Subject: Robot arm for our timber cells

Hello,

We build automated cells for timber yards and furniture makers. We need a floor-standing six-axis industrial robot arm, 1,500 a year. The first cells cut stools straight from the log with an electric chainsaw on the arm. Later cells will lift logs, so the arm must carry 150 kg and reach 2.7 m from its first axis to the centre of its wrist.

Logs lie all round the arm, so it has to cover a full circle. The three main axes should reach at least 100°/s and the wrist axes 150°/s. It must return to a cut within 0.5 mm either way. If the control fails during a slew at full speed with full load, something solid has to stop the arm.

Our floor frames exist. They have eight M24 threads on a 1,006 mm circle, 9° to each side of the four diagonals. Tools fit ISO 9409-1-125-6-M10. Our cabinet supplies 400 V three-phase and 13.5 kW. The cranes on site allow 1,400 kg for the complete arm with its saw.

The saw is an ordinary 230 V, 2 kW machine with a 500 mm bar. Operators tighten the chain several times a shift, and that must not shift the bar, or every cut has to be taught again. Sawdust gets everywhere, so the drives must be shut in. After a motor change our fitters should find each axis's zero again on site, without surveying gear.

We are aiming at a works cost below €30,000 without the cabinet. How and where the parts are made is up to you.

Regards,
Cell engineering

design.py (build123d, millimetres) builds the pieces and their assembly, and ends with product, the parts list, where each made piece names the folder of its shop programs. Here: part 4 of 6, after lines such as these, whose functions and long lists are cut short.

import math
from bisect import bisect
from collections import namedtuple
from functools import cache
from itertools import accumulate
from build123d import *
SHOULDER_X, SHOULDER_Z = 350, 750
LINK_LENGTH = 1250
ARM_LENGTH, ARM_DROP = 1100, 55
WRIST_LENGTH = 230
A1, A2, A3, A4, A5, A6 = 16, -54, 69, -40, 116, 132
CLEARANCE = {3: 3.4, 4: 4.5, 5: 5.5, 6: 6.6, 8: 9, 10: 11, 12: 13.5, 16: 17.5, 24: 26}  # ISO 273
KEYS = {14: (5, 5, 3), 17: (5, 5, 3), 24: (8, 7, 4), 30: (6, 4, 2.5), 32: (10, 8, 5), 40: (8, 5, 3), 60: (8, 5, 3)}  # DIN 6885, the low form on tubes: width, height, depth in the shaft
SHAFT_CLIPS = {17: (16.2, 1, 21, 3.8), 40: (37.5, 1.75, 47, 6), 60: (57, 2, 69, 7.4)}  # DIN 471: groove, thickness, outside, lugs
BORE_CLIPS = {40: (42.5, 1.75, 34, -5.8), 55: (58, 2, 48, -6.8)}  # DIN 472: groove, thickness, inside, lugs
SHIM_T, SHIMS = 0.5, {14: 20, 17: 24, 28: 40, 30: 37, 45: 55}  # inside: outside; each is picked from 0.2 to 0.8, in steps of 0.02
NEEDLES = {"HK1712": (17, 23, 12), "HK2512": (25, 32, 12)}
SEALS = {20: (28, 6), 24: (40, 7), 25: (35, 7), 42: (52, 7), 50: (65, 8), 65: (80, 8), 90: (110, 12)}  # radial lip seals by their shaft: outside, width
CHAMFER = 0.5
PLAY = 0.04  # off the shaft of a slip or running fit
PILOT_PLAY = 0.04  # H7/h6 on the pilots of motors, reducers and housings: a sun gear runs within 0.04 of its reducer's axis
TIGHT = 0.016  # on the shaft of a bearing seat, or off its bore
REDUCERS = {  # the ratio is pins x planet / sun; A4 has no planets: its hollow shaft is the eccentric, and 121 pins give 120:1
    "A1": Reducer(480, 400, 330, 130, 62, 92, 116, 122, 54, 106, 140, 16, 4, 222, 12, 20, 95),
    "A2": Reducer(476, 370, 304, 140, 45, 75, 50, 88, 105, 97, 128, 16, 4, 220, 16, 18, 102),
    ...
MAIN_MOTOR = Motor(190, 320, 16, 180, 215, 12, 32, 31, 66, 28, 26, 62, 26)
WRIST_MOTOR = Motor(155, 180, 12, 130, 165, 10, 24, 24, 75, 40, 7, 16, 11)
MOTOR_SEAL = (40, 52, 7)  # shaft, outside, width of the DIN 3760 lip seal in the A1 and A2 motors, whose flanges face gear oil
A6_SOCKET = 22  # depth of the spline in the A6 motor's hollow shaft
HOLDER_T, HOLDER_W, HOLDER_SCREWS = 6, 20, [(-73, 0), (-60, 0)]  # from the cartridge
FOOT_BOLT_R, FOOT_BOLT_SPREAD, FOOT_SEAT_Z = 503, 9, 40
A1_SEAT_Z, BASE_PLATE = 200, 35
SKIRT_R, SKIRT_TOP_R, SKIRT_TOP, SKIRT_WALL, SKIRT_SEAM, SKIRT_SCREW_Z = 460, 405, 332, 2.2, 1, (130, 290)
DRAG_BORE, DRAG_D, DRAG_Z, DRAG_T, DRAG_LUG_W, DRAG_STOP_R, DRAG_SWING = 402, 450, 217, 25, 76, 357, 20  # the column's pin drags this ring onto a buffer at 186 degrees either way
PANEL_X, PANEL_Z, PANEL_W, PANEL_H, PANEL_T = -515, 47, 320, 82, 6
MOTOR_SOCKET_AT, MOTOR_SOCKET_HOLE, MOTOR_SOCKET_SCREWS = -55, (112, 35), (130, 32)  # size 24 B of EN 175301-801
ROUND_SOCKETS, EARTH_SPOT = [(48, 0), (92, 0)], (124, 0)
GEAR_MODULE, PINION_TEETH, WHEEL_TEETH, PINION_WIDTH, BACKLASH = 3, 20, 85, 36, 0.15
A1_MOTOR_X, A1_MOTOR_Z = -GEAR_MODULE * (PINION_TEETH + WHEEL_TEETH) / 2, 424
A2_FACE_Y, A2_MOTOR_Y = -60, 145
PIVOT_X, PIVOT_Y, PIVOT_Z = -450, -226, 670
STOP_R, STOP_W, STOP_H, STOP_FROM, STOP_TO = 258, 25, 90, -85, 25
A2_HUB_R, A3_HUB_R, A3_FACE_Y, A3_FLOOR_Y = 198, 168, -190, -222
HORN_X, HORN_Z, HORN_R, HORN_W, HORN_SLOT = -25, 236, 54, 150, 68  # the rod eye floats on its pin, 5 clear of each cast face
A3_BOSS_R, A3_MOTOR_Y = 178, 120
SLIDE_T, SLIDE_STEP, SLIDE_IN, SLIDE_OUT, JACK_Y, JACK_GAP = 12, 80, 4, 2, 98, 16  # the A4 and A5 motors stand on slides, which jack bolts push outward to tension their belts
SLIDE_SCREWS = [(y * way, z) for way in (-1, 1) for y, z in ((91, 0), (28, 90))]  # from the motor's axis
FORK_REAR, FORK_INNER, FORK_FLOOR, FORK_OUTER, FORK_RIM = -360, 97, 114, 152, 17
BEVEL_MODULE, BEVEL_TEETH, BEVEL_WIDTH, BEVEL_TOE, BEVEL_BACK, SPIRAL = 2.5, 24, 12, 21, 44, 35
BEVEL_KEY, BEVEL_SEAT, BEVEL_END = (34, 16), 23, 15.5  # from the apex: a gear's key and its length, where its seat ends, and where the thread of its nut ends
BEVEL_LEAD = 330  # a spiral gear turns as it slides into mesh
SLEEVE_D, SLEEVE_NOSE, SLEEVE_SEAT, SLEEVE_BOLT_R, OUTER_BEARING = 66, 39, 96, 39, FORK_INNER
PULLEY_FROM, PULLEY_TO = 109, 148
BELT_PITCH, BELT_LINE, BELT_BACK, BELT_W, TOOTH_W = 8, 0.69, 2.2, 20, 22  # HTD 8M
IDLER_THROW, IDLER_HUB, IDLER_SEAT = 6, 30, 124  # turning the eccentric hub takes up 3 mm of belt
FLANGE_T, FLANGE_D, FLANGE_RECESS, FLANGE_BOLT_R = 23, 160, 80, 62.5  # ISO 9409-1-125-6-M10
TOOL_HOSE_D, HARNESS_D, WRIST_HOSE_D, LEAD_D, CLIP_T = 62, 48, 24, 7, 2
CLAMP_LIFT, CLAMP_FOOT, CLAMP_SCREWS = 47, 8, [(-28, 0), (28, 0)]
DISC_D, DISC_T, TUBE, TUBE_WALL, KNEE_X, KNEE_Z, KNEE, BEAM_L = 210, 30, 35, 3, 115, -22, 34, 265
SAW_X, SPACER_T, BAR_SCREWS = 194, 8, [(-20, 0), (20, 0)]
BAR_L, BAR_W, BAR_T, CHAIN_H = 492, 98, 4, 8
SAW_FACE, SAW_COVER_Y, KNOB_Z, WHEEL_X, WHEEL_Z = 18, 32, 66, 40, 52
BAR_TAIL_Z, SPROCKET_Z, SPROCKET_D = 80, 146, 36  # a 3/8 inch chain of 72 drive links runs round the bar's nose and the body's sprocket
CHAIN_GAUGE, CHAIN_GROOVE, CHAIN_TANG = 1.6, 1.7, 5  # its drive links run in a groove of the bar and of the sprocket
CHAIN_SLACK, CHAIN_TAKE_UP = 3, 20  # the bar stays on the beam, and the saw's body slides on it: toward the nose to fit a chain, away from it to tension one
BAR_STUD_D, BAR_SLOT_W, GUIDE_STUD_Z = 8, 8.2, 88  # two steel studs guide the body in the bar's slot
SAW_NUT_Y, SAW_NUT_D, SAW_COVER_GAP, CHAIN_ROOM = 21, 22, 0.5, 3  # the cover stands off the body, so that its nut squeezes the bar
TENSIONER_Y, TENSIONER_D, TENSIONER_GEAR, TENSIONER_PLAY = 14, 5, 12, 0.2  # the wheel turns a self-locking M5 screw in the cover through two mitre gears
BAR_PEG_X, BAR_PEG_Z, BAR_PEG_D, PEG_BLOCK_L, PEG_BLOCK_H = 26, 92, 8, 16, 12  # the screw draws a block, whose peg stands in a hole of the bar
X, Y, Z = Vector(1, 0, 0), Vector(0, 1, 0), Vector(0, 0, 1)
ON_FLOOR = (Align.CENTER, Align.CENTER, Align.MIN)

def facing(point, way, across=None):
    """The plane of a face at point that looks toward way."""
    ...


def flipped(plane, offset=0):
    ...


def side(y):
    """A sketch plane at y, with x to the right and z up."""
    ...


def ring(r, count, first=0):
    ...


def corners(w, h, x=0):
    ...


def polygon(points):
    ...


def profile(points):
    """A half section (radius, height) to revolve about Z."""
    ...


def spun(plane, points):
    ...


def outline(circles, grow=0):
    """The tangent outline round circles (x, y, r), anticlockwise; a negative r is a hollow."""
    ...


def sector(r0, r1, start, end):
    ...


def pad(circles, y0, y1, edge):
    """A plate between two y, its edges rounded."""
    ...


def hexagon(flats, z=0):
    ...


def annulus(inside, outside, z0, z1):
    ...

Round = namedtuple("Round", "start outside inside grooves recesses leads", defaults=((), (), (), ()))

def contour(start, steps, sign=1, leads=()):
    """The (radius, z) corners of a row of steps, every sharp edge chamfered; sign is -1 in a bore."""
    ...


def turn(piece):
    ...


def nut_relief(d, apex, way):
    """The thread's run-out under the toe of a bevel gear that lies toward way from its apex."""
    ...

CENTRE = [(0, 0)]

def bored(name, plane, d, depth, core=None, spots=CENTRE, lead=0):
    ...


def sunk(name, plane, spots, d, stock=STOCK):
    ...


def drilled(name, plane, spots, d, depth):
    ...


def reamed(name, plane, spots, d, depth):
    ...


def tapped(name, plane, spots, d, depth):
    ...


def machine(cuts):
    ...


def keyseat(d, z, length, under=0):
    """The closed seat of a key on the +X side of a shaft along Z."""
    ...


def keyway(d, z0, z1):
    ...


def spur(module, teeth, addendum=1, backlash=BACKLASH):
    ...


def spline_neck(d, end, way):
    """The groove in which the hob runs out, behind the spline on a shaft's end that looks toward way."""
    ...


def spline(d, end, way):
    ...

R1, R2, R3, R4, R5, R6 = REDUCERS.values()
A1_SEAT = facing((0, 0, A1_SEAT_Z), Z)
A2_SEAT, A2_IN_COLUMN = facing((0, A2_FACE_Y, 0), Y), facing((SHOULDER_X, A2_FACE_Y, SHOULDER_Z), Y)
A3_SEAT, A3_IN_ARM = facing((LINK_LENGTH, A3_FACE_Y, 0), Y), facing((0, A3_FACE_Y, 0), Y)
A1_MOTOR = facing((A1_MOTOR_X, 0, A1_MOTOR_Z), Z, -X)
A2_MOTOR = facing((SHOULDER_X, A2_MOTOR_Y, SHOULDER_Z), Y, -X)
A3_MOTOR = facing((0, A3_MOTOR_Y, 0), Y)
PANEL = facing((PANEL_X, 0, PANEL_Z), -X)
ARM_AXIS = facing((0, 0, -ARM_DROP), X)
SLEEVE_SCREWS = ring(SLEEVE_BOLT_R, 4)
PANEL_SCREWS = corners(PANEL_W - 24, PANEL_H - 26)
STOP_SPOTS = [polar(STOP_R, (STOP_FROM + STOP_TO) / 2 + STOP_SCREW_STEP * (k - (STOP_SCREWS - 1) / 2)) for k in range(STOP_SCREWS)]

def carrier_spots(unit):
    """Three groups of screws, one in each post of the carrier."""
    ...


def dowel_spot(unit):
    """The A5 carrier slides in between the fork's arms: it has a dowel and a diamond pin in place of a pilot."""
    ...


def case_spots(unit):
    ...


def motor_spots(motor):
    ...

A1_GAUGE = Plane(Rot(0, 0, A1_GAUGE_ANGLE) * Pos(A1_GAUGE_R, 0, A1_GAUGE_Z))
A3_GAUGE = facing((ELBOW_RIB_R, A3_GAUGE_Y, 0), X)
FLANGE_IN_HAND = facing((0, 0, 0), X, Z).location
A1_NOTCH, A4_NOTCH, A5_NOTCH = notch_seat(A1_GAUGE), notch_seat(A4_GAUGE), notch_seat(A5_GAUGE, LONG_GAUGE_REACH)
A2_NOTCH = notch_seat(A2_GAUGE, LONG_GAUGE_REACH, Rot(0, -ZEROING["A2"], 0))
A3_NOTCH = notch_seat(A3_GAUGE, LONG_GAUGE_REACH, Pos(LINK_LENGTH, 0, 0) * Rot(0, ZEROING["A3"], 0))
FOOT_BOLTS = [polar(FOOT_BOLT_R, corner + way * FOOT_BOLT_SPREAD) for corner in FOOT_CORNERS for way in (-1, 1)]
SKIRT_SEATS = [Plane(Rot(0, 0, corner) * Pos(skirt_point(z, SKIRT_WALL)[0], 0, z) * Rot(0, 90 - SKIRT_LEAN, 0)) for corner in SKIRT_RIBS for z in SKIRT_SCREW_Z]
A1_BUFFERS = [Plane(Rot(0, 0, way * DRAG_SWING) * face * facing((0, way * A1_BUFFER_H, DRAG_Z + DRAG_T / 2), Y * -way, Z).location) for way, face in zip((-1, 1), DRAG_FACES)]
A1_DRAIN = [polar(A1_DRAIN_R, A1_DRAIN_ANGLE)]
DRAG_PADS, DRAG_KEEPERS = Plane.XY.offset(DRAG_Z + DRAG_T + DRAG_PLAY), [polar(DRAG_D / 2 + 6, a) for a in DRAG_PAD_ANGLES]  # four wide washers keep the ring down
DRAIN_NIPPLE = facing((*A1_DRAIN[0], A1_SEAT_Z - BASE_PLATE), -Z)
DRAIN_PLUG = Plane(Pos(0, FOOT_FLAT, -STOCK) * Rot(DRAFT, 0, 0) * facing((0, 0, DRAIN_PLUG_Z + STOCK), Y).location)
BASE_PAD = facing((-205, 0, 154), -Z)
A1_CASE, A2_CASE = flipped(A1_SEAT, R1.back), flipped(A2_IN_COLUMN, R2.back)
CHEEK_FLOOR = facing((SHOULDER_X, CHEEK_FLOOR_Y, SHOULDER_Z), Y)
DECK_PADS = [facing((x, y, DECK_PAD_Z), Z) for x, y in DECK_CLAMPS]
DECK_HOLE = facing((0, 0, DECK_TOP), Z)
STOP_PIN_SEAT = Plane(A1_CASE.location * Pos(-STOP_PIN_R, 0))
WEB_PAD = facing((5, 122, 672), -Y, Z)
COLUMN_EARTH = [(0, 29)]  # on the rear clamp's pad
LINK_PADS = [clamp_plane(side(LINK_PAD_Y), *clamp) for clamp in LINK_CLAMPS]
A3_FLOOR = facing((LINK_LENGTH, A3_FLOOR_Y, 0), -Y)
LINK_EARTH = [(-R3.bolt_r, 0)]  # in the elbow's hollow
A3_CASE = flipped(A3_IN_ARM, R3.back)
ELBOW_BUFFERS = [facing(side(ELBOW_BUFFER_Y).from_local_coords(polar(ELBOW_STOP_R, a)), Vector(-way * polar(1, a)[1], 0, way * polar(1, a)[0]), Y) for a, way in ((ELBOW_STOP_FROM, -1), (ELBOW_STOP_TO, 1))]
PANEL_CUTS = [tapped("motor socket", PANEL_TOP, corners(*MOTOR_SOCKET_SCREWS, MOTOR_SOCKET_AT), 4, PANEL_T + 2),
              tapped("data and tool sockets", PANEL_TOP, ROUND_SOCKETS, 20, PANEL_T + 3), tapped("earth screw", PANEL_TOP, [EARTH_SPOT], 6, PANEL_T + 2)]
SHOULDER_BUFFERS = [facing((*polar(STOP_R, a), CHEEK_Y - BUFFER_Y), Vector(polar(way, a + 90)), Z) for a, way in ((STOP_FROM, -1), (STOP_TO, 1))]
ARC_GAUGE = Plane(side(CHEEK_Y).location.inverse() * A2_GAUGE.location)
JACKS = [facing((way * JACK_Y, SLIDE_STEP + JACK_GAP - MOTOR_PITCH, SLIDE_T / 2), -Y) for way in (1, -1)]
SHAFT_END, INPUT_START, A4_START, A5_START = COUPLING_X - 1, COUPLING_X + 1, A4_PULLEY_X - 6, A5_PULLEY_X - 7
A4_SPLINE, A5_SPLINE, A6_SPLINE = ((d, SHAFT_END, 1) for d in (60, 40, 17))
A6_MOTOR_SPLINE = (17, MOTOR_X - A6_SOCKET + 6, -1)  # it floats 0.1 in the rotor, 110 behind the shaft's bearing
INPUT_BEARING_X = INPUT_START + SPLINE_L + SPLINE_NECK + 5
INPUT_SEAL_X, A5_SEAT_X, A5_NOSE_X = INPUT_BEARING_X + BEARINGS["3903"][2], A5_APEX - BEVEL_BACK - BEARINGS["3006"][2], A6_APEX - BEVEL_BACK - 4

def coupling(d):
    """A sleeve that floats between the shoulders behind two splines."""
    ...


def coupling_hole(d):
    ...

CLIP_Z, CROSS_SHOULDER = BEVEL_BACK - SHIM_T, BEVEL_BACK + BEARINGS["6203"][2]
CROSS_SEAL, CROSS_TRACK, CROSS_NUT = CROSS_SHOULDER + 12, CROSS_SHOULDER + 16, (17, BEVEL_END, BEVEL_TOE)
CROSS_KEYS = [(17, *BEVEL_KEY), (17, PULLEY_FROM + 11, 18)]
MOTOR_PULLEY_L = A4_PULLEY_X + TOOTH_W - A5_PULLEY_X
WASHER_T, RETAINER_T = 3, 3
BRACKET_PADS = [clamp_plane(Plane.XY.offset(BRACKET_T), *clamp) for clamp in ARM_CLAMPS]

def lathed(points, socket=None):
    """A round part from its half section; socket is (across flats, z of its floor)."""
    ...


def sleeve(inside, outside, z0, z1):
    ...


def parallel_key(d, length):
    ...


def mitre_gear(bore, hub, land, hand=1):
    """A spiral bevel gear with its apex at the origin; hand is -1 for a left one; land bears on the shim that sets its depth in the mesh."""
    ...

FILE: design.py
def round_socket():  # contacts and key left off
    return lathed([(0, -8), (10, -8), (10, 0), (14, 0), (14, 5), (11.5, 5), (11.5, 24), (9.5, 24), (9.5, 10), (0, 10)])


PLUG_PITCH = {23: 1, 40: 1.5}


def plug_outlet(size):
    return size + 21, 0, size / 2 + 12.5


def angled_plug(size):
    """A keyed plug on a thread of that size; its cable leaves along +X."""
    r, (reach, _, height) = size / 2, plug_outlet(size)
    with BuildPart() as plug:
        revolve(profile([(r, 1), (r + 2.5, 1), (r + 2.5, 13), (r + 1, 14), (r + 1, size + 11), (r - 1.5, size + 14), (0, size + 14), (0, 10), (r, 10)]), Axis.Z)
        add(spun(facing((0, 0, height), X), [(0, 0), (r - 2, 0), (r - 2, reach - 14), (r - 0.5, reach - 14), (r - 0.5, reach - 3), (r - 3.5, reach), (0, reach)]))
    return plug.part


# ================================================================ servomotors
def motor_sockets(m):
    """Power on the side, resolver on the end."""
    return [facing((m.side / 2, 0, m.length - 60), X, -Z), facing((0, 0, m.length), Z)]


def socket_sizes(m):
    return 40 if m is MAIN_MOTOR else 23, 23


def motor_stack(m):
    """Where stator, rear bearing, brake and resolver begin."""
    return [round(m.length * f) for f in (0.16, 0.62, 0.72, 0.88)]


def motor_housing(m):
    stator, bearing, brake, _ = motor_stack(m)
    with BuildPart() as housing:
        with BuildSketch():
            RectangleRounded(m.side, m.side, 14)
            with Locations(*motor_spots(m)):
                Circle(CLEARANCE[m.bolt] / 2, mode=Mode.SUBTRACT)
        extrude(amount=m.flange)
        for z0, z1, size in ((m.flange, stator, m.side), (stator, bearing, m.side - 4), (bearing, m.length - 14, m.side), (m.length - 14, m.length, m.side - 10)):
            with BuildSketch(Plane.XY.offset(z0)):
                RectangleRounded(size, size, 14)
                with PolarLocations(m.circle / 2 + 22, 4, 45):
                    Circle(24 + m.bolt, mode=Mode.SUBTRACT)
            extrude(amount=z1 - z0)
        revolve(annulus(0, m.pilot - PILOT_PLAY, -4, 0), Axis.Z)
        room = m.side / 2 - 14
        revolve(profile([(0, -4), (21, -4), (21, 4), (34, 4), (34, 19), (room, 19), (room, bearing), (34, bearing), (34, brake), (room, brake), (room, m.length - 5), (0, m.length - 5)]), Axis.Z, mode=Mode.SUBTRACT)
        if m is MAIN_MOTOR:
            revolve(annulus(0, MOTOR_SEAL[1], -4, MOTOR_SEAL[2] - 4), Axis.Z, mode=Mode.SUBTRACT)
        add([spun(p, [(0, 0), (d / 2, 0), (d / 2, 10), (0, 10)]) for p, d in zip(motor_sockets(m), socket_sizes(m))])
    return housing.part


def motor_rotor(m, hollow=False):
    stator, bearing, _, _ = motor_stack(m)
    core = [(40, 19), (46, stator + 8), (m.side / 2 - 2, bearing - 14), (46, bearing), (40, m.length - 8)]
    with BuildPart() as rotor:
        if hollow:
            turn(Round(-4, core))
            revolve(annulus(0, coupling(A6_MOTOR_SPLINE[0]).inside[0][0], -4, A6_SOCKET - 4), Axis.Z, mode=Mode.SUBTRACT)
            extrude(Pos(0, 0, -4) * coupling_hole(A6_MOTOR_SPLINE[0]), A6_SOCKET, Z, mode=Mode.SUBTRACT)
        else:
            turn(Round(-m.reach, [(m.shaft - PLAY, -m.collar), *core]))
            add(facing((m.shaft / 2 - KEYS[m.shaft][2], 0, -(m.reach + m.collar) / 2), X, Z) * parallel_key(m.shaft, m.key))
            machine([end_thread(m)])
    return rotor.part


def end_thread(m):
    return tapped("end screw", flipped(Plane.XY, -m.reach), CENTRE, 12 if m is MAIN_MOTOR else 6, 26)


def motor_stator(m):
    z0, z1 = motor_stack(m)[0], motor_stack(m)[1] - 6
    r0, r1 = m.side / 4, m.side / 2 - 14
    return lathed([(r0, z0 + 8), (r0 + 3, z0 + 8), (r0 + 5, z0 - 6), (r1 - 7, z0 - 6), (r1 - 5, z0 + 8), (r1, z0 + 8), (r1, z1 - 8), (r1 - 5, z1 - 8), (r1 - 7, z1 + 3), (r0 + 5, z1 + 3), (r0 + 3, z1 - 8), (r0, z1 - 8)])


def motor_brake(m):
    return sleeve(41, m.side - 40, motor_stack(m)[2], motor_stack(m)[3] - 3)


def motor_resolver(m):
    return sleeve(41, 72, motor_stack(m)[3], m.length - 5)

# ================================================================ cycloidal reducers: teeth of discs, planets and sun left off
def levels(unit, *shares):
    """Heights within the carrier, which fills the unit up to the planet gears."""
    return [round(round(0.83 * unit.length) * f, 1) for f in shares]


def ring_r(unit):
    return (unit.body + unit.carrier) / 4


def case_cuts(unit):
    face, depth = flipped(Plane.XY, unit.front), unit.back - unit.front
    if unit is R2:
        return [tapped("case screws", Plane.XY.offset(unit.back), case_spots(unit), unit.case_bolt, depth)]
    return [drilled("case screws", face, case_spots(unit), CLEARANCE[unit.case_bolt], depth)]


def carrier_cuts(unit):
    face, spots = flipped(Plane.XY), carrier_spots(unit)
    through = unit is R2 or unit is R4
    screws = drilled("screws", face, spots, CLEARANCE[unit.bolt], unit.length) if through else tapped("screws", face, spots, unit.bolt, 2 * unit.bolt)
    drain = [drilled("oil drain", Plane.XY.offset(levels(unit, 0.35)[0]), A1_DRAIN, 9, unit.length)] * (unit is R1)
    return [screws, reamed("dowel", face, dowel_spot(unit), 8, 10), *drain]


def posts(unit, grow=0):
    return [sector(0.66 * unit.bolt_r - grow, unit.bolt_r + 0.72 * unit.bolt + grow, a - 30 - grow, a + 30 + grow) for a in (0, 120, 240)]


def crank_d(unit):
    return round(unit.body / 14)


def sun_bore(unit):
    return unit.sun + 2


def pin_r(unit):
    return round(1.8 * ring_r(unit) / unit.pins, 1)


def throw(unit):
    return round(0.7 * ring_r(unit) / unit.pins, 1)


def sun_bearings(unit, grow=0):
    """The ball bearings of an input shaft that comes fitted in its unit; they ride with the shaft."""
    seats = {R1: [levels(unit, 0.2, 0.3), levels(unit, 0.78, 0.93)], R4: [levels(unit, 0.15, 0.3), levels(unit, 0.78, 0.93)], R6: [(82, 92), (142, 152)]}.get(unit, [])
    return [annulus(unit.sun - 4, unit.sun + 12 + 2 * grow, z0 - grow, z1 + grow) for z0, z1 in seats]


A5_CUP_Z = 37  # the needle bearing of the A5 input shaft, beside its sun


def reducer_case(unit):
    r, (z0, z1, top) = ring_r(unit), levels(unit, 0.35, 0.71, 1)
    with BuildPart() as case:
        turn(Round(6, [(unit.body - PILOT_PLAY, unit.front), (unit.flange, unit.back), (unit.body - PILOT_PLAY, top)], [(2 * r, z0), (2 * r - 4, z1), (2 * r, top)]))
        with Locations((0, 0, z0 + 1)), PolarLocations(r - 2, unit.pins, 180 / unit.pins):
            Cylinder(pin_r(unit), z1 - z0 - 2, align=ON_FLOOR)
        machine(case_cuts(unit))
    return case.part


def reducer_carrier(unit):
    r, bore = (unit.carrier - PILOT_PLAY) / 2, sun_bore(unit) / 2
    a, b, c, d, top = levels(unit, 0.2, 0.35, 0.71, 0.87, 1)
    with BuildPart() as carrier:
        revolve(profile([(bore, 0), (r - 0.5, 0), (r, 0.5), (r, a - 0.05), (r - 2, a - 0.05), (r - 2, b), (bore, b)]), Axis.Z)
        extrude([Pos(0, 0, b) * post for post in posts(unit)], c - b, Z)
        revolve(profile([(bore, c), (r - 2, c), (r - 2, d + 0.05), (r, d + 0.05), (r, top), (bore, top)]), Axis.Z)
        if unit.crank_r:
            with Locations((0, 0, a)), PolarLocations(unit.crank_r, 3, 60):
                Cylinder(crank_d(unit) / 2, top, align=ON_FLOOR, mode=Mode.SUBTRACT)
        seats = [annulus(0, SEALS[R5.sun][0], 0, SEALS[R5.sun][1] + 1), annulus(0, NEEDLES["HK2512"][1], A5_CUP_Z, top)] if unit is R5 else sun_bearings(unit, PLAY)
        for seat in seats:
            revolve(seat, Axis.Z, mode=Mode.SUBTRACT)
        machine(carrier_cuts(unit))
    return carrier.part


def reducer_disc(unit):
    with BuildPart() as disc:
        with BuildSketch():
            Circle(ring_r(unit) - 2.3 - pin_r(unit))
            add(posts(unit, 2 * throw(unit)), mode=Mode.SUBTRACT)
            if unit.crank_r:
                Circle(unit.sun / 2 + 2, mode=Mode.SUBTRACT)
                with Locations(*[(x, y + throw(unit)) for x, y in ring(unit.crank_r, 3, 60)]):
                    Circle(crank_d(unit) * 0.8, mode=Mode.SUBTRACT)
            else:
                Circle(ECCENTRIC_D / 2 + throw(unit) + 0.1, mode=Mode.SUBTRACT)
        extrude(amount=levels(unit, 0.075)[0], both=True)
    return disc.part


def reducer_crank(unit):
    """A crankshaft with its two eccentrics and its planet gear."""
    start, first, second, half, top = levels(unit, 0.2, 0.45, 0.61, 0.075, 1)
    with BuildPart() as crank:
        turn(Round(start, [(crank_d(unit), top + 2), (2 * unit.crank_r - unit.sun - 0.4, unit.length - 2)]))
        with Locations((0, throw(unit), first), (0, -throw(unit), second)):
            Cylinder(crank_d(unit) * 0.8, 2 * half)
    return crank.part


def reducer_bearing(unit):
    return sleeve(unit.carrier - 4 + PLAY, 2 * ring_r(unit), 0, levels(unit, 0.35)[0] - levels(unit, 0.2)[0])


def reducer_seal(unit):
    """Its lip is drawn 0.2 into the carrier."""
    lip, r, top = (unit.carrier - PILOT_PLAY) / 2 - 0.2, ring_r(unit), levels(unit, 0.2)[0] - 0.5
    return lathed([(lip + 1.2, 6.5), (r, 6.5), (r, top), (lip + 1.2, top), (lip + 1.2, 9), (lip, 8)])


A5_INPUT_THREAD = tapped("pulley screw", flipped(Plane.XY, FORK_INNER - PULLEY_TO + 1), CENTRE, 6, 14)
A6_REACH = WRIST_LENGTH - FLANGE_T
SUN_SCREW_SEAT = MAIN_MOTOR.reach + 18
ECCENTRIC_D = 68  # over its rollers


def eccentric_shaft():
    """The A4 reducer's hollow input shaft: two eccentrics swing the discs, and its splined tail holds the A5 shaft's bearing and seal. The spline passes the housing's seal 2.3 clear."""
    face, (first, second, half) = ARM_LENGTH + FORK_REAR, levels(R4, 0.45, 0.61, 0.075)
    tail = (A4_SPLINE[0], face - INPUT_START, 1)
    with BuildPart() as shaft:
        track = (65, face - INPUT_BEARING_X)
        turn(Round(8, [(R4.sun, R4.length), track, (tail[0] - PLAY, tail[1])], [(47, face - INPUT_SEAL_X - 9), (SEALS[42][0], tail[1])], [spline_neck(*tail)], (), [(*track, 2.5 + PLAY / 2)]))
        spline(*tail)
        for race in sun_bearings(R4):
            revolve(race, Axis.Z)
        add([Pos(0, way * throw(R4), z) * sleeve(R4.sun - 4, ECCENTRIC_D, -half, half) for way, z in ((1, first), (-1, second))])
    return shaft.part


def reducer_input(unit):
    """The sun gear with what couples it to its drive."""
    with BuildPart() as sun:
        if unit is R1:
            z = A1_MOTOR_Z - MAIN_MOTOR.collar - PINION_WIDTH + 3 - A1_SEAT_Z
            revolve(annulus(0, unit.sun, 20, z), Axis.Z)
            extrude(Pos(0, 0, z) * spur(GEAR_MODULE, WHEEL_TEETH), PINION_WIDTH - 6, Z)
            Hole(47)
        elif unit is R5:
            turn(Round(A5_INPUT_THREAD.plane.origin.Z, [(17 - PLAY, FORK_INNER - PULLEY_FROM), (17 + TIGHT / 2, 0), (unit.sun, unit.length - 1)]))
            keyseat(17, FORK_INNER - CROSS_KEYS[1][1], 18, TIGHT)
            machine([A5_INPUT_THREAD])
        elif unit is R6:
            turn(Round(8, [(unit.sun, A6_REACH - BEVEL_BACK), (17 - PLAY / 2, A6_REACH - BEVEL_END)], (), [nut_relief(17, A6_REACH, -1)]))
            keyseat(17, A6_REACH - BEVEL_KEY[0], BEVEL_KEY[1], TIGHT)
        else:
            flange = A2_MOTOR_Y - A2_FACE_Y if unit is R2 else A3_MOTOR_Y - A3_FACE_Y
            end, floor = flange - MAIN_MOTOR.collar, flange - MAIN_MOTOR.reach - 2
            turn(Round(20, [(unit.sun, end)], [(20, flange - SUN_SCREW_SEAT), (CLEARANCE[12], floor), (MAIN_MOTOR.shaft, end)]))
            keyway(MAIN_MOTOR.shaft, floor, flange)
        for race in sun_bearings(unit):
            revolve(race, Axis.Z)
    return sun.part


def with_oil_holes(unit, shell):
    with BuildPart() as part:
        add(shell)
        with PolarLocations(unit.bolt_r, 6):
            Hole(7)
    return part.part


def reducer_snout():
    """The A6 reducer's input housing, which carries the sun's shaft up to the bevel gear."""
    top, r, bore = levels(R6, 1)[0], ring_r(R6), sun_bore(R6) / 2
    with BuildPart() as snout:
        revolve(profile([(r - 2, top), (r + 1.5, top), (r + 1.5, R6.length + 5), (24, R6.length + 8), (22, 155), (bore, 155), (bore, R6.length), (r - 2, R6.length)]), Axis.Z)
        for seat in sun_bearings(R6, PLAY):
            revolve(seat, Axis.Z, mode=Mode.SUBTRACT)
    return with_oil_holes(R6, snout.part)


def reducer_end_cover():
    """Guards the A5 reducer's planet gears, which share the swivel housing's oil."""
    top, r = levels(R5, 1)[0], ring_r(R5)
    return with_oil_holes(R5, lathed([(r - 2, top), (r + 1.5, top), (r + 1.5, R5.length + 3), (0, R5.length + 3), (0, R5.length - 0.9), (r - 2, R5.length - 0.9)]))


# ================================================================ chainsaw: the bar points down, its back on y = 0
SAW_PARTS = ("body", "studs", "sprocket", "handle", "bar", "chain", "cover", "tensioner wheel", "tensioner screw", "tensioner peg", "nut", "knob")
BAR_STUD, GUIDE_STUD, SPROCKET = (facing((0, 0, z), Y) for z in (KNOB_Z, GUIDE_STUD_Z, SPROCKET_Z))
STUD_END, GUIDE_STUD_END, SAW_NUT_END = SAW_COVER_Y + 1.5, SAW_FACE - 2, SAW_NUT_Y + 10
WHEEL_AXIS, TENSIONER_AXIS = (facing((WHEEL_X, TENSIONER_Y, WHEEL_Z), direction) for direction in (Y, Z))
TENSIONER_SCALE = TENSIONER_GEAR / (BEVEL_MODULE * BEVEL_TEETH)
TENSIONER_TOE, TENSIONER_BACK = BEVEL_TOE * TENSIONER_SCALE, (BEVEL_BACK - SHIM_T) * TENSIONER_SCALE
PEG_FROM, PEG_TO = BAR_PEG_Z - WHEEL_Z - PEG_BLOCK_L / 2 - CHAIN_TAKE_UP, BAR_PEG_Z - WHEEL_Z + PEG_BLOCK_L / 2 + CHAIN_SLACK  # along the screw: the ends of the block's way are its stops
TENSIONER_END = PEG_TO + 4


def bar_circles(shift):
    """Nose and tail; shift moves the bar along itself."""
    r = BAR_W / 2 - CHAIN_H
    return (0, BAR_W / 2 - BAR_L + shift, r - 2), (0, BAR_TAIL_Z + shift, r + 1)


def bar_outline(grow, shift=0):
    return side(0) * outline(bar_circles(shift), grow)


def chain_outline(grow, shift=0):
    nose, tail = bar_circles(shift)
    return side(0) * outline([nose, tail, (0, SPROCKET_Z, SPROCKET_D / 2), tail], grow)


def bar_pad():
    """Where body and cover grip the bar: inside the chain over all of the travel."""
    return bar_outline(-2, -CHAIN_TAKE_UP)


def chain_well(play=0):
    return chain_outline(CHAIN_H + 2 - play, CHAIN_SLACK)


def peg_block(z0, z1, play=0):
    """The tensioner's block, or its way, between two places along the screw."""
    left, right = BAR_PEG_X - BAR_PEG_D / 2 - 1 - WHEEL_X, TENSIONER_D
    return TENSIONER_AXIS * Solid.extrude(Pos(0, 0, z0) * polygon(corners(right - left + 2 * play, PEG_BLOCK_H + 2 * play, (left + right) / 2)), Z * (z1 - z0))


def saw_body():
    with BuildPart() as saw:
        add(pad([(-54, 42, 20), (54, 42, 20), (42, 205, 20), (16, 418, 20), (-26, 418, 20), (-60, 210, 20)], -48, SAW_FACE, 12))
        extrude(side(-60) * outline([(0, 278, 22), (-4, 388, 16)]), 90, Y, mode=Mode.SUBTRACT)
        add(spun(facing((-22, -40, 125), -Y), [(0, 0), (50, 0), (48, 95), (38, 108), (0, 108)]))
        add(pad([(-122, 62, 10), (-64, 62, 10), (-64, 150, 10), (-112, 150, 10)], -40, -8, 6))  # hand guard
        add(spun(facing((-4, -15, 430), Z), [(0, 0), (11, 0), (6, 30), (0, 30)]))  # cord sleeve
        add(pad([(-58, 278, 5), (-12, 278, 5), (-12, 312, 5), (-54, 312, 5)], -34, 22, 3))  # trigger and its lock
        with Locations(facing((-22, -148, 125), Y)), GridLocations(11, 1, 5, 1):
            Box(5, 48, 8, mode=Mode.SUBTRACT)  # the motor's vents
        with Locations(*[(48, -12, z) for z in (110, 122, 134, 146)]):
            Box(20, 30, 6, align=(Align.MIN, Align.CENTER, Align.CENTER), mode=Mode.SUBTRACT)  # vents in the flank
        extrude(chain_well(), SAW_FACE, Y, mode=Mode.SUBTRACT)  # open toward the cover
        extrude(chain_well() - bar_pad(), CHAIN_ROOM, -Y, mode=Mode.SUBTRACT)
        add([saw_studs(), saw_sprocket(), saw_handle()], mode=Mode.SUBTRACT)
    return saw.part


def saw_studs():  # on one steel plate, which is moulded into the body behind the bar's pad
    with BuildPart() as studs:
        extrude(side(-10) * outline([(0, KNOB_Z, 10), (0, GUIDE_STUD_Z, 10)]), 4, -Y)
        for plane, end in ((BAR_STUD, STUD_END), (GUIDE_STUD, GUIDE_STUD_END)):
            add(spun(plane, [(0, -12), *contour(-12, [(BAR_STUD_D, end)]), (0, end)]))
    return studs.part


def saw_sprocket():  # a rim sprocket with its shaft and the gear wheel that the motor drives; pockets and teeth are left out
    with BuildPart() as sprocket:
        add(spun(SPROCKET, [(0, -30), *contour(-30, [(12, -22), (SPROCKET_D, -16), (12, -2), (SPROCKET_D, BAR_T + 2), (12, BAR_T + 6)]), (0, BAR_T + 6)]))
        revolve(SPROCKET * annulus(SPROCKET_D - 2 * CHAIN_TANG - 1, SPROCKET_D, (BAR_T - CHAIN_GROOVE) / 2, (BAR_T + CHAIN_GROOVE) / 2), Axis(SPROCKET.origin, Y), mode=Mode.SUBTRACT)
    return sprocket.part


def saw_cover():
    shape = outline([(-50, 46, 12), (50, 46, 12), (42, 212, 8), (-52, 135, 12)])
    back, inner, bore = SAW_FACE + SAW_COVER_GAP, BAR_T + CHAIN_ROOM, TENSIONER_D + TENSIONER_PLAY
    with BuildPart() as cover:
        extrude(side(back) * shape, SAW_COVER_Y - back, Y)
        fillet(cover.edges().group_by(Axis.Y)[-1], 6)
        housing = side(0) * (shape & polygon(corners(2 * BAR_W, 2 * (WHEEL_Z + TENSIONER_END + 3))))
        extrude((chain_well(SAW_COVER_GAP) & housing).translate(Y * inner), back - inner, Y)  # the tensioner's housing
        extrude((bar_pad() & housing).translate(Y * BAR_T), CHAIN_ROOM, Y)  # bears on the bar
        extrude(side(30) * outline([(26, 104, 11), (26, 166, 11)]), 3, Y, mode=Mode.SUBTRACT)  # sunk panel
        way_in = peg_block(PEG_FROM, PEG_TO, TENSIONER_PLAY)
        add([way_in, way_in.translate(-Y * PEG_BLOCK_H / 2)], mode=Mode.SUBTRACT)
        extrude(WHEEL_AXIS.offset(TENSIONER_BACK) * polygon(corners(TENSIONER_GEAR + 2, 2 * TENSIONER_BACK)), TENSIONER_Y + TENSIONER_BACK, -Y, mode=Mode.SUBTRACT)  # the gears' room
        machine([drilled("stud", BAR_STUD.offset(SAW_COVER_Y), CENTRE, CLEARANCE[BAR_STUD_D], SAW_COVER_Y), sunk("nut", BAR_STUD.offset(SAW_NUT_Y), CENTRE, SAW_NUT_D + 1, SAW_COVER_Y - SAW_NUT_Y),
                 drilled("guide stud", flipped(GUIDE_STUD), CENTRE, BAR_SLOT_W, GUIDE_STUD_END + 1),
                 drilled("wheel", flipped(WHEEL_AXIS), CENTRE, bore, SAW_COVER_Y), drilled("screw", flipped(TENSIONER_AXIS), CENTRE, bore, TENSIONER_END + TENSIONER_PLAY)])
    return cover.part


def saw_nut():  # a steel flange nut with a prevailing torque, and a neck that the knob's plastic fills
    flange, neck = SAW_NUT_Y + 2, SAW_NUT_Y + 4
    with BuildPart() as nut:
        add(spun(BAR_STUD, [(0, SAW_NUT_Y), (SAW_NUT_D / 2, SAW_NUT_Y), (SAW_NUT_D / 2, flange), (6, flange), (6, neck), (0, neck)]))
        extrude(BAR_STUD * hexagon(15, neck), SAW_NUT_END - neck, Y)
        machine([drilled("thread", BAR_STUD.offset(SAW_NUT_END), CENTRE, BAR_STUD_D, SAW_NUT_END - SAW_NUT_Y)])
    return nut.part


def saw_knob():  # moulded over the nut's hexagon: it turns the nut, and carries none of the clamp's force
    rim = SAW_COVER_Y + SAW_COVER_GAP
    with BuildPart() as knob:
        add(spun(BAR_STUD, [(0, SAW_NUT_Y + 2), (SAW_NUT_D / 2, SAW_NUT_Y + 2), (SAW_NUT_D / 2, rim), (21.5, rim), (20, 39), (0, 39)]))
        extrude(side(36) * polygon(corners(30, 4)).translate(Y * KNOB_Z), 4, Y, mode=Mode.SUBTRACT)  # the seam of the knob's wing
        add(saw_nut(), mode=Mode.SUBTRACT)
        machine([bored("stud", flipped(BAR_STUD), CLEARANCE[BAR_STUD_D], STUD_END + 1)])
    return knob.part


def tensioner_shaft(axis, end, hand):
    """One of the tensioner's mitre gears on its shaft."""
    add(axis * scale(mitre_gear(17, 30, 40, hand), TENSIONER_SCALE, about=(0, 0, 0), mode=Mode.PRIVATE).solid())
    add(spun(axis, [(0, TENSIONER_TOE), (TENSIONER_D / 2, TENSIONER_TOE), (TENSIONER_D / 2, end), (0, end)]))


def saw_tensioner_wheel():
    seat, top = SAW_COVER_Y + TENSIONER_PLAY - TENSIONER_Y, 36 - TENSIONER_Y
    with BuildPart() as wheel:
        tensioner_shaft(WHEEL_AXIS.rotated((0, 180 / BEVEL_TEETH, 0)), seat, -1)
        add(spun(WHEEL_AXIS, [(0, seat), (9.5, seat), (9, top), (0, top)]))
        with Locations(WHEEL_AXIS.offset(top)):
            Box(10, 1.2, 4, mode=Mode.SUBTRACT)  # for a screwdriver
    return wheel.part


def saw_tensioner_screw():
    with BuildPart() as screw:
        tensioner_shaft(TENSIONER_AXIS, TENSIONER_END, 1)
    return screw.part


def saw_tensioner_peg():
    middle, r = BAR_PEG_Z - WHEEL_Z, (BAR_PEG_D - TENSIONER_PLAY) / 2
    with BuildPart() as peg:
        add(peg_block(middle - PEG_BLOCK_L / 2, middle + PEG_BLOCK_L / 2))
        add(spun(facing((BAR_PEG_X, 0, BAR_PEG_Z + TENSIONER_PLAY / 2), Y), [(0, 0.5), (r - CHAMFER, 0.5), (r, 0.5 + CHAMFER), (r, TENSIONER_Y), (0, TENSIONER_Y)]))
        machine([drilled("thread", flipped(TENSIONER_AXIS), CENTRE, TENSIONER_D, PEG_TO)])
    return peg.part


def saw_handle():
    with BuildPart() as handle:
        with BuildLine() as loop:
            FilletPolyline((-55, -15, 200), (-150, -15, 200), (-150, -115, 200), (-22, -115, 200), (-22, -115, 150), radius=22)
        with BuildSketch(Plane(loop.line @ 0, z_dir=loop.line % 0)):
            Circle(14)
        sweep(path=loop.line)
    return handle.part


def saw_bar():
    with BuildPart() as bar:
        extrude(bar_outline(0), BAR_T, Y)
        extrude(Pos(0, (BAR_T - CHAIN_GROOVE) / 2, 0) * (bar_outline(1) - bar_outline(-CHAIN_TANG - 1)), CHAIN_GROOVE, Y, mode=Mode.SUBTRACT)
        extrude(side(0) * outline([(0, z, BAR_SLOT_W / 2) for z in (KNOB_Z - CHAIN_SLACK, GUIDE_STUD_Z + CHAIN_TAKE_UP)]), BAR_T, Y, mode=Mode.SUBTRACT)  # the studs' slot
        machine([drilled("bar screws", facing((0, BAR_T, 0), Y), BAR_SCREWS, CLEARANCE[10], BAR_T),
                 drilled("tensioner holes", facing((0, BAR_T, BAR_PEG_Z), Y), [(-BAR_PEG_X, 0), (BAR_PEG_X, 0)], BAR_PEG_D, BAR_T)])  # two, so that the bar can be turned over
    return bar.part


def saw_chain():
    with BuildPart() as chain:
        extrude(Pos(0, -1, 0) * chain_outline(CHAIN_H - 3), BAR_T + 2, Y)
        edge = chain_outline(CHAIN_H - 4).outer_wire()
        cutter_tooth = polygon([(-8, 0), (5, 0), (7, 4), (-8, 2.5)])
        extrude([Plane(edge @ (k / 36) + Y * (BAR_T + 1), edge % (k / 36) * -1, Y) * cutter_tooth for k in range(36)], BAR_T + 2, -Y)
        extrude(Pos(0, -1, 0) * chain_outline(0), BAR_T + 2, Y, mode=Mode.SUBTRACT)
        extrude(Pos(0, (BAR_T - CHAIN_GAUGE) / 2, 0) * (chain_outline(1) - chain_outline(-CHAIN_TANG)), CHAIN_GAUGE, Y)  # the drive links as one rib
    return chain.part


BASE = Location()
COLUMN = Rot(0, 0, A1)
LINK = COLUMN * Pos(SHOULDER_X, 0, SHOULDER_Z) * Rot(0, A2, 0)
ARM = LINK * Pos(LINK_LENGTH, 0, 0) * Rot(0, A3, 0)
FORK = ARM * Pos(ARM_LENGTH, 0, -ARM_DROP) * Rot(A4, 0, 0)
SWIVEL = FORK * Rot(0, A5, 0)
HAND = SWIVEL * Pos(WRIST_LENGTH, 0, 0) * Rot(A6, 0, 0)
BEAM = HAND * Pos(KNEE_X, 0, KNEE_Z) * Rot(0, -KNEE, 0)
SAW = BEAM * Pos(SAW_X, TUBE / 2 + SPACER_T, 0)
PULL = (COLUMN.inverse() * LINK * Pos(HORN_X, 0, HORN_Z)).position - Vector(PIVOT_X, 0, PIVOT_Z)
CYLINDER = COLUMN * Pos(PIVOT_X, PIVOT_Y, PIVOT_Z) * Rot(0, -math.degrees(math.atan2(PULL.Z, PULL.X)), 0)
ROD_EYE = CYLINDER * Pos(PULL.length, 0, 0)
FLANGE_FACE = HAND * FLANGE_IN_HAND
FLIP = Rot(180, 0, 0)

# ================================================================ the order of assembly, which also gives each copy its place and body
places, bodies, joins, standard = {}, {"base": []}, [], {}


def at(frame, plane, z=0):
    return frame * plane.location * Pos(0, 0, z)


def up(z):
    return Pos(0, 0, z)


def point(frame, *p):
    return [round(v, 4) for v in (frame * Pos(*(p or (0, 0, 0)))).position]


def way(frame, direction=Z):
    return [round(v, 7) for v in ((frame * Pos(Vector(direction))).position - frame.position).normalized()]


def fit(name, body_name, *spots):
    """Copies of a piece at these places; gives their names."""
    known = places.setdefault(name, [])
    names = [f"{name}-{len(known) + k + 1}" for k in range(len(spots))]
    known += spots
    bodies.setdefault(body_name, []).extend(names)
    return names


def put(names, frame, travel, direction=Z):
    """A step that comes from the frame's +Z, or from -Z if travel is negative."""
    return {"put": names, "from": way(frame, direction * math.copysign(1, travel)), "travel": abs(travel)}


def drop(name, body_name, place, travel, join=None, direction=Z):
    names = fit(name, body_name, place)
    if join:
        joins.append([names[0], *join])
    return put(names, place, travel, direction)


def entering(step, frame, move):
    """The step, after a move from outside that brings the piece in line."""
    outside = Vector(way(frame, move)) * Vector(move).length
    return {"put": step["put"], "path": [[v * step["travel"] for v in step["from"]], list(outside)]}


def last(name):
    return f"{name}-{len(places[name])}"


def group(name, steps, frame, travel, direction=Z):
    return [{"group": name, "steps": steps}, put(["@" + name], frame, travel, direction)]


def screws(d, length, body_name, frame, spots=CENTRE):
    """Grade 12.9, set with a locking compound that also seals the threads in oil rooms."""
    name = f"Screw M{d}x{length}"
    standard[name] = {"bought": f"ISO4762 M{d}x{length}", "finish": "blackened steel"}
    return put(fit(name, body_name, *(frame * Pos(*spot) for spot in spots)), frame, length + 2)


def dowels(spots, body_name, seat, host, travel=15):
    """A pilot or a round dowel centres the mating piece; the last spot has a diamond pin, its lands square to the line from there."""
    (x0, y0), (x, y) = [*CENTRE, *spots][-2:]
    names = fit("Dowel 8x20", body_name, *(seat * Pos(*spot, -10) for spot in spots[:-1]))
    names += fit("Diamond pin 8x20", body_name, seat * Pos(x, y) * Rot(0, 0, math.degrees(math.atan2(y - y0, x - x0))))
    joins.extend([name, host, "press"] for name in names)
    return put(names, seat, travel)


def cap(axis, body_name, seat):
    """Shuts the carrier's centre bore."""
    return drop(f"Sealing cap {sun_bore(REDUCERS[axis])}", body_name, seat * up(0.5), -12, (f"{axis} reducer carrier-1", "press"))


def key(body_name, shaft, host, d, z, length):
    width, height, depth = KEYS[d]
    name = f"Key {width}x{height}x{length}"
    standard[name] = {"bought": f"parallel key DIN 6885 A {width} x {height} x {length}", "material": "steel C45", "finish": "steel"}
    return drop(name, body_name, at(shaft, facing((d / 2 - depth, 0, z), X, Z)), 8, (host, "press"))


def clip(body_name, frame, host, d, z, toward, table=SHAFT_CLIPS, travel=None):
    on_shaft, (_, thickness, _, lugs) = table[d][0] < d, table[d]
    name = f"{'Shaft' if on_shaft else 'Bore'} {'circlip' if lugs else 'snap ring'} {d}"
    what = f"circlip DIN {471 if on_shaft else 472} {d} x {thickness}" if lugs else f"lugless circlip (snap ring) {'SW' if on_shaft else 'SB'} {d} x {thickness}, in graded thicknesses"
    standard[name] = {"bought": what, "material": "spring steel", "finish": "blackened steel", "flexible": True}
    return drop(name, body_name, frame * up(z) * (FLIP if toward < 0 else BASE), travel or 10, (host, "snap"))


def shim(d, body_name, place, travel):
    return drop(f"Shim {d}", body_name, place, travel)


def bevel_gear(name, nut, body_name, apex, host, travel=35):
    """A shim sets the keyed gear's depth in the mesh, and a nut, set with a locking compound, clamps both against the shaft's shoulder."""
    bore = int(name[-2:])
    return [shim(bore, body_name, apex * up(CLIP_Z), -travel), entering(key(body_name, apex, host, bore, *BEVEL_KEY), apex, (0, 0, -travel)),
            drop(name, body_name, apex, -travel), drop(nut, body_name, apex * up(BEVEL_TOE) * FLIP, travel - 20)]


def seal(d, body_name, place, travel, host):
    """A lip seal with the oil on its +Z side."""
    return drop(f"Shaft seal {d}", body_name, place, travel, (host, "press"))


def bearing(name, inner_body, outer_body, place, travel, shaft):
    rings = fit(f"Bearing {name} inner", inner_body, place) + fit(f"Bearing {name} outer", outer_body, place)
    joins.append([rings[0], shaft, "press"])
    return put(rings, place, travel)


def reducer(axis, case_body, case, carrier_body, carrier):
    """The parts of a reducer but its input gear; case and carrier are its plane on the two links."""
    unit, name = REDUCERS[axis], f"{axis} reducer"
    front, first, second, rear = levels(unit, 0.2, 0.45, 0.61, 0.71)
    return (fit(f"{name} case", case_body, case) + fit(f"{name} main bearing", case_body, case * up(front), case * up(rear)) + fit(f"{name} seal", case_body, case)
            + fit(f"{name} carrier", carrier_body, carrier) + fit(f"{name} disc", carrier_body, carrier * up(first), carrier * up(second) * FLIP)
            + fit(f"{name} crank", carrier_body, *(carrier * Pos(*spot) for spot in ring(unit.crank_r, 3, 60) if unit.crank_r)))


plugs = {}


def motor(m, body_name, place, rotor_body, rotor, rotor_name="rotor", in_oil=False):
    name = "Main motor" if m is MAIN_MOTOR else "Wrist motor"
    still = [copy for part in ("housing", "stator", "brake", "resolver") for copy in fit(f"{name} {part}", body_name, place)]
    if in_oil:
        still += fit("Main motor seal", body_name, place * up(MOTOR_SEAL[2] - 4) * FLIP)
    return still + fit(f"{name} bearing", body_name, place * up(4), place * up(motor_stack(m)[1])) + fit(f"{name} {rotor_name}", rotor_body, rotor)


def motor_fixings(axis, m, body_name, place, turns=(0, 0)):
    """Four screws, the power plug and the resolver plug."""
    plugs[axis] = [at(place, socket) * Rot(0, 0, angle) for socket, angle in zip(motor_sockets(m), turns)]
    return [screws(m.bolt, 35 if m is MAIN_MOTOR else 25, body_name, place * up(m.flange), motor_spots(m)),
            drop("Main power plug" if m is MAIN_MOTOR else "Power plug", body_name, plugs[axis][0], 15), drop("Resolver plug", body_name, plugs[axis][1], 15)]


def wrist_belt(axis, cross, seat, shafts):
    """Two pulleys, the belt, the washers that keep it on, and its toothed idler."""
    hub = seat * Pos(IDLER_THROW, 0)
    return [*(drop("Wrist pulley", name, frame * up(PULLEY_TO) * FLIP, -45) for name, frame in shafts.items()),
            drop(f"{axis} wrist belt", "fork", cross * up(PULLEY_TO - (TOOTH_W + BELT_W) / 2), 30),
            *(step for name, frame in shafts.items() for step in (drop("Pulley washer", name, frame * up(PULLEY_TO), 10), screws(6, 16, name, frame * up(PULLEY_TO + WASHER_T)))),
            put(fit("Idler hub", "fork", hub) + fit("Idler roller", f"{axis} belt roller", hub * up(2)), hub, 40),
            drop("Washer M8", "fork", seat * up(TOOTH_W + 4), 15), screws(8, 40, "fork", seat * up(TOOTH_W + 5.6))]


HALF_TOOTH = Rot(0, 0, 180 / BEVEL_TEETH)

def cross_drive(name, host, seat):
    """A cross shaft with its bevel gear, on two bearings in a sleeve; a shim under the circlip preloads them."""
    axis = seat * HALF_TOOTH
    shaft = drop("Cross shaft", name, axis, 10)
    inner, outer = (bearing("6203", name, host, axis * up(z), travel, last("Cross shaft")) for z, travel in ((BEVEL_BACK, -45), (OUTER_BEARING, 55)))
    housing = drop("Cross sleeve", host, seat, 150)
    steps = [shaft, seal(24, host, seat * up(CROSS_SEAL) * FLIP, 55, last("Cross sleeve")), inner, outer, key(name, axis, last("Cross shaft"), *CROSS_KEYS[1]), housing,
             shim(28, host, seat * up(CLIP_Z), -30), clip(host, seat, last("Cross sleeve"), 40, CLIP_Z, -1, BORE_CLIPS, 30), *bevel_gear("Left bevel gear 17", "Shaft nut 17", name, axis, last("Cross shaft"))]
    joins.extend([step["put"][1], last("Cross sleeve"), "press"] for step in (inner, outer))
    built, offered = group(name, steps, seat, 140)
    return [built, offered | {"lead": BEVEL_LEAD, "at": point(seat)}, screws(5, 30, host, seat * up(FORK_FLOOR), SLEEVE_SCREWS)]


def jack(place):
    """The bolt's head pushes against the motor plate's step, and a nut locks it to the slide."""
    steps = [drop("Jack bolt", "arm", place * up(JACK_GAP - 4), 10), drop("Nut M6", "arm", place, -22)]
    return group(f"jack {len(places['Jack bolt'])}", steps, place, 20)


def belt_motor(axis, plate, spot):
    place, upright = plate * spot, plate * Pos(spot.position)
    body_name, shaft_end = f"{axis} rotor", place * up(-WRIST_MOTOR.collar - MOTOR_PULLEY_L)
    wheel = fit("Motor pulley", body_name, shaft_end if axis == "A4" else place * up(-WRIST_MOTOR.collar) * FLIP)
    slide = place * up(-SLIDE_T)
    steps = [drop("Motor slide", "arm", slide, 10), *(step for p in JACKS for step in jack(at(slide, p))),
             put(motor(WRIST_MOTOR, "arm", upright, body_name, place), place, 90), *motor_fixings(axis, WRIST_MOTOR, "arm", upright),
             put(wheel, place, -60), drop("Pulley washer", body_name, shaft_end * FLIP, 10), screws(6, 16, body_name, shaft_end * FLIP * up(WASHER_T))]
    locks = [entering(step, place, spot) for spot in SLIDE_SCREWS for step in (drop("Washer M8", "arm", place * Pos(*spot), 15), screws(8, 35, "arm", place * up(1.6), [spot]))]
    return [*group(f"{axis} motor", steps, place, 95), *locks]


def sun_motor(axis, body_name, place, rotor, case):
    """A main motor with the reducer's input gear keyed and screwed on its shaft."""
    name = f"{axis} rotor"
    steps = [{"put": motor(MAIN_MOTOR, body_name, place, name, rotor, in_oil=axis == "A2")}, drop(f"{axis} reducer input gear", name, case, -45),
             screws(12, 40, name, place * up(-SUN_SCREW_SEAT) * FLIP) | {"travel": 260}]
    return group(f"{axis} motor", steps, place, 310)


def clamp(name, body_name, place, length=16, spots=CLAMP_SCREWS):
    return [drop(name, body_name, place, 20), screws(6, length, body_name, place * up(CLAMP_FOOT), spots)]


def washer_screw(body_name, place):
    return [drop("Hood washer", body_name, place, 15), drop("Button screw M6x12", body_name, place * up(1.6), 15)]


def lead_clip(name, body_name, place):
    return [drop(name, body_name, place, 20), drop("Button screw M5x12", body_name, place * up(CLIP_T), 15)]


def zeroing(body_name, gauge, host_body, notch, host, name="Zeroing cartridge", holder=False):
    """A notched pin in one link, and the cartridge that finds it on the next."""
    held = [drop("Gauge holder", body_name, gauge * up(-HOLDER_T), 15), screws(5, 16, body_name, gauge, HOLDER_SCREWS)] if holder else []
    return [drop("Notched pin", host_body, notch, 8, (host, "press")), *held, drop(name, body_name, gauge, 42)]


def build_base_and_column():
    seat, case, panel, motor_1 = at(BASE, A1_SEAT), at(COLUMN, A1_SEAT), at(BASE, PANEL, PANEL_T), at(COLUMN, A1_MOTOR)
    pinion = motor_1 * up(-MAIN_MOTOR.collar - PINION_WIDTH)
    notch, gauge = zeroing("column", at(COLUMN, A1_GAUGE), "base", at(BASE, A1_NOTCH), "Base frame-1")
    base = [drop("Base frame", "base", BASE, 10), notch, drop("Cable tube", "base", seat, 50, ("Base frame-1", "press")), *(drop("A1 buffer", "base", at(BASE, p), 25) for p in A1_BUFFERS),
            drop("Drain nipple", "base", at(BASE, DRAIN_NIPPLE), 15), drop("Drain plug", "base", at(BASE, DRAIN_PLUG), 45), *clamp("Hose clamp", "base", at(BASE, BASE_PAD)),
            drop("Drag ring", "drag ring", up(DRAG_Z), 220), *(step for spot in DRAG_KEEPERS for step in washer_screw("base", at(BASE, DRAG_PADS) * Pos(*spot)))]
    # Built on a turnover stand, which brings the underside to the driver; the diamond pin goes in once the pilot has centred the carrier.
    column = [drop("Rotating column", "column", COLUMN, 10), drop("Stop pin", "column", at(COLUMN, STOP_PIN_SEAT), 60, ("Rotating column-1", "press")),
              put(reducer("A1", "column", case, "base", seat) + fit("A1 reducer input gear", "A1 centre gear", case), case, -130),
              screws(12, 50, "column", case * up(R1.front) * FLIP, case_spots(R1)), *group("base", base, BASE, -240),
              dowels(dowel_spot(R1), "base", seat, "Base frame-1", -55), screws(16, 60, "base", seat * up(-BASE_PLATE) * FLIP, carrier_spots(R1))]
    drive = [{"put": motor(MAIN_MOTOR, "column", motor_1, "A1 rotor", motor_1, in_oil=True)}, drop("A1 pinion", "A1 rotor", pinion, -40), drop("Pinion washer", "A1 rotor", pinion * FLIP, 10),
             screws(12, 30, "A1 rotor", pinion * FLIP * up(8))]
    return [
        *group("base and column", column, BASE, 20),
        gauge,
        *(entering(drop(name, "base", Pos(x, y, FOOT_SEAT_Z + z), 60), BASE, (x / 2, y / 2)) for x, y in FOOT_BOLTS for name, z in (("Foot washer", 0), ("Foot bolt", 4))),
        *group("panel", [drop("Connector panel", "base", at(BASE, PANEL), 20), screws(6, 20, "base", at(BASE, PANEL) * FLIP, [EARTH_SPOT]), drop("Nut M6", "base", panel * Pos(*EARTH_SPOT), 20)], panel, 20),
        screws(6, 16, "base", panel, PANEL_SCREWS),
        drop("Motor socket", "base", panel * Pos(MOTOR_SOCKET_AT, 0), 20),
        screws(4, 10, "base", panel * up(4), PANEL_CUTS[0].spots),
        *(drop(name, "base", panel * Pos(*spot), 15) for name, spot in zip(("Data socket", "Tool socket"), ROUND_SOCKETS)),
        drop("Button screw M6x12", "column", at(COLUMN, DECK_PADS[0]) * Pos(*COLUMN_EARTH[0]), 15),
        *(drop("Skirt", "base", Rot(0, 0, angle), 560, direction=X) for angle in (0, 180)),
        *(step for p in SKIRT_SEATS for step in washer_screw("base", at(BASE, p, SKIRT_WALL))),
        seal(90, "column", at(COLUMN, DECK_HOLE) * FLIP, -20, "Rotating column-1"),
        *clamp("Hose clamp", "column", at(COLUMN, WEB_PAD)),
        *clamp("Harness clamp", "column", at(COLUMN, DECK_PADS[1])),
        *clamp("Hose clamp", "column", at(COLUMN, DECK_PADS[0])),
        *group("A1 motor", drive, motor_1, 100),
        *motor_fixings("A1", MAIN_MOTOR, "column", motor_1, (-90, -90)),
    ]


def build_shoulder_and_elbow():
    case_2, seat_2, case_3, seat_3 = at(COLUMN, A2_IN_COLUMN), at(LINK, A2_SEAT), at(ARM, A3_IN_ARM), at(LINK, A3_SEAT)
    arc, motor_2, motor_3 = at(COLUMN, A2_CASE), at(COLUMN, A2_MOTOR), at(ARM, A3_MOTOR)
    notch_2, gauge_2 = zeroing("column", at(arc, ARC_GAUGE), "link", at(LINK, A2_NOTCH), "Link arm-1", "Long zeroing cartridge")
    notch_3, gauge_3 = zeroing("arm", at(ARM, A3_GAUGE), "link", at(LINK, A3_NOTCH), "Link arm-1", "Long zeroing cartridge")
    link = [drop("Link arm", "link", LINK, 10), notch_2, notch_3, dowels(dowel_spot(R2), "link", seat_2, "Link arm-1"), dowels(dowel_spot(R3), "link", seat_3, "Link arm-1"),
            *group("A2 reducer", [{"put": reducer("A2", "column", case_2, "link", seat_2)}, cap("A2", "link", seat_2)], seat_2, 30),
            screws(16, 140, "link", seat_2 * up(levels(R2, 1)[0]), carrier_spots(R2))]
    arm = [drop("Forearm", "arm", ARM, 10), seal(50, "arm", at(ARM, A3_CASE, -66), 80, "Forearm-1"),
           put(reducer("A3", "arm", case_3, "link", seat_3), case_3, -240), cap("A3", "link", seat_3),
           screws(12, 50, "arm", case_3 * up(R3.front) * FLIP, case_spots(R3)), *(drop("Buffer", "arm", at(ARM, p), 15) for p in ELBOW_BUFFERS)]
    return [
        drop("Stop arc", "column", arc, 30),
        screws(12, 110, "column", arc * up(STOP_H), STOP_SPOTS),
        *group("link arm", link, seat_2, -200),
        *(drop("Buffer", "column", at(arc, p), 15) for p in SHOULDER_BUFFERS),
        gauge_2,
        screws(16, 60, "column", at(COLUMN, CHEEK_FLOOR), case_spots(R2)),
        *sun_motor("A2", "column", motor_2, motor_2 * Rot(0, 0, 180), case_2),
        *motor_fixings("A2", MAIN_MOTOR, "column", motor_2, (-90, -30)),
        *group("forearm", arm, seat_3, 60),
        screws(16, 55, "link", at(LINK, A3_FLOOR), carrier_spots(R3)),
        gauge_3,
        *build_arm_shafts(),
        drop("Button screw M6x12", "link", at(LINK, A3_FLOOR) * Pos(*LINK_EARTH[0]), 15),
        *sun_motor("A3", "arm", motor_3, motor_3, case_3),
        *motor_fixings("A3", MAIN_MOTOR, "arm", motor_3, (-50, -20)),
    ]


OUTER, INNER = at(ARM, ARM_AXIS), at(FORK, facing((-ARM_LENGTH, 0, 0), X))
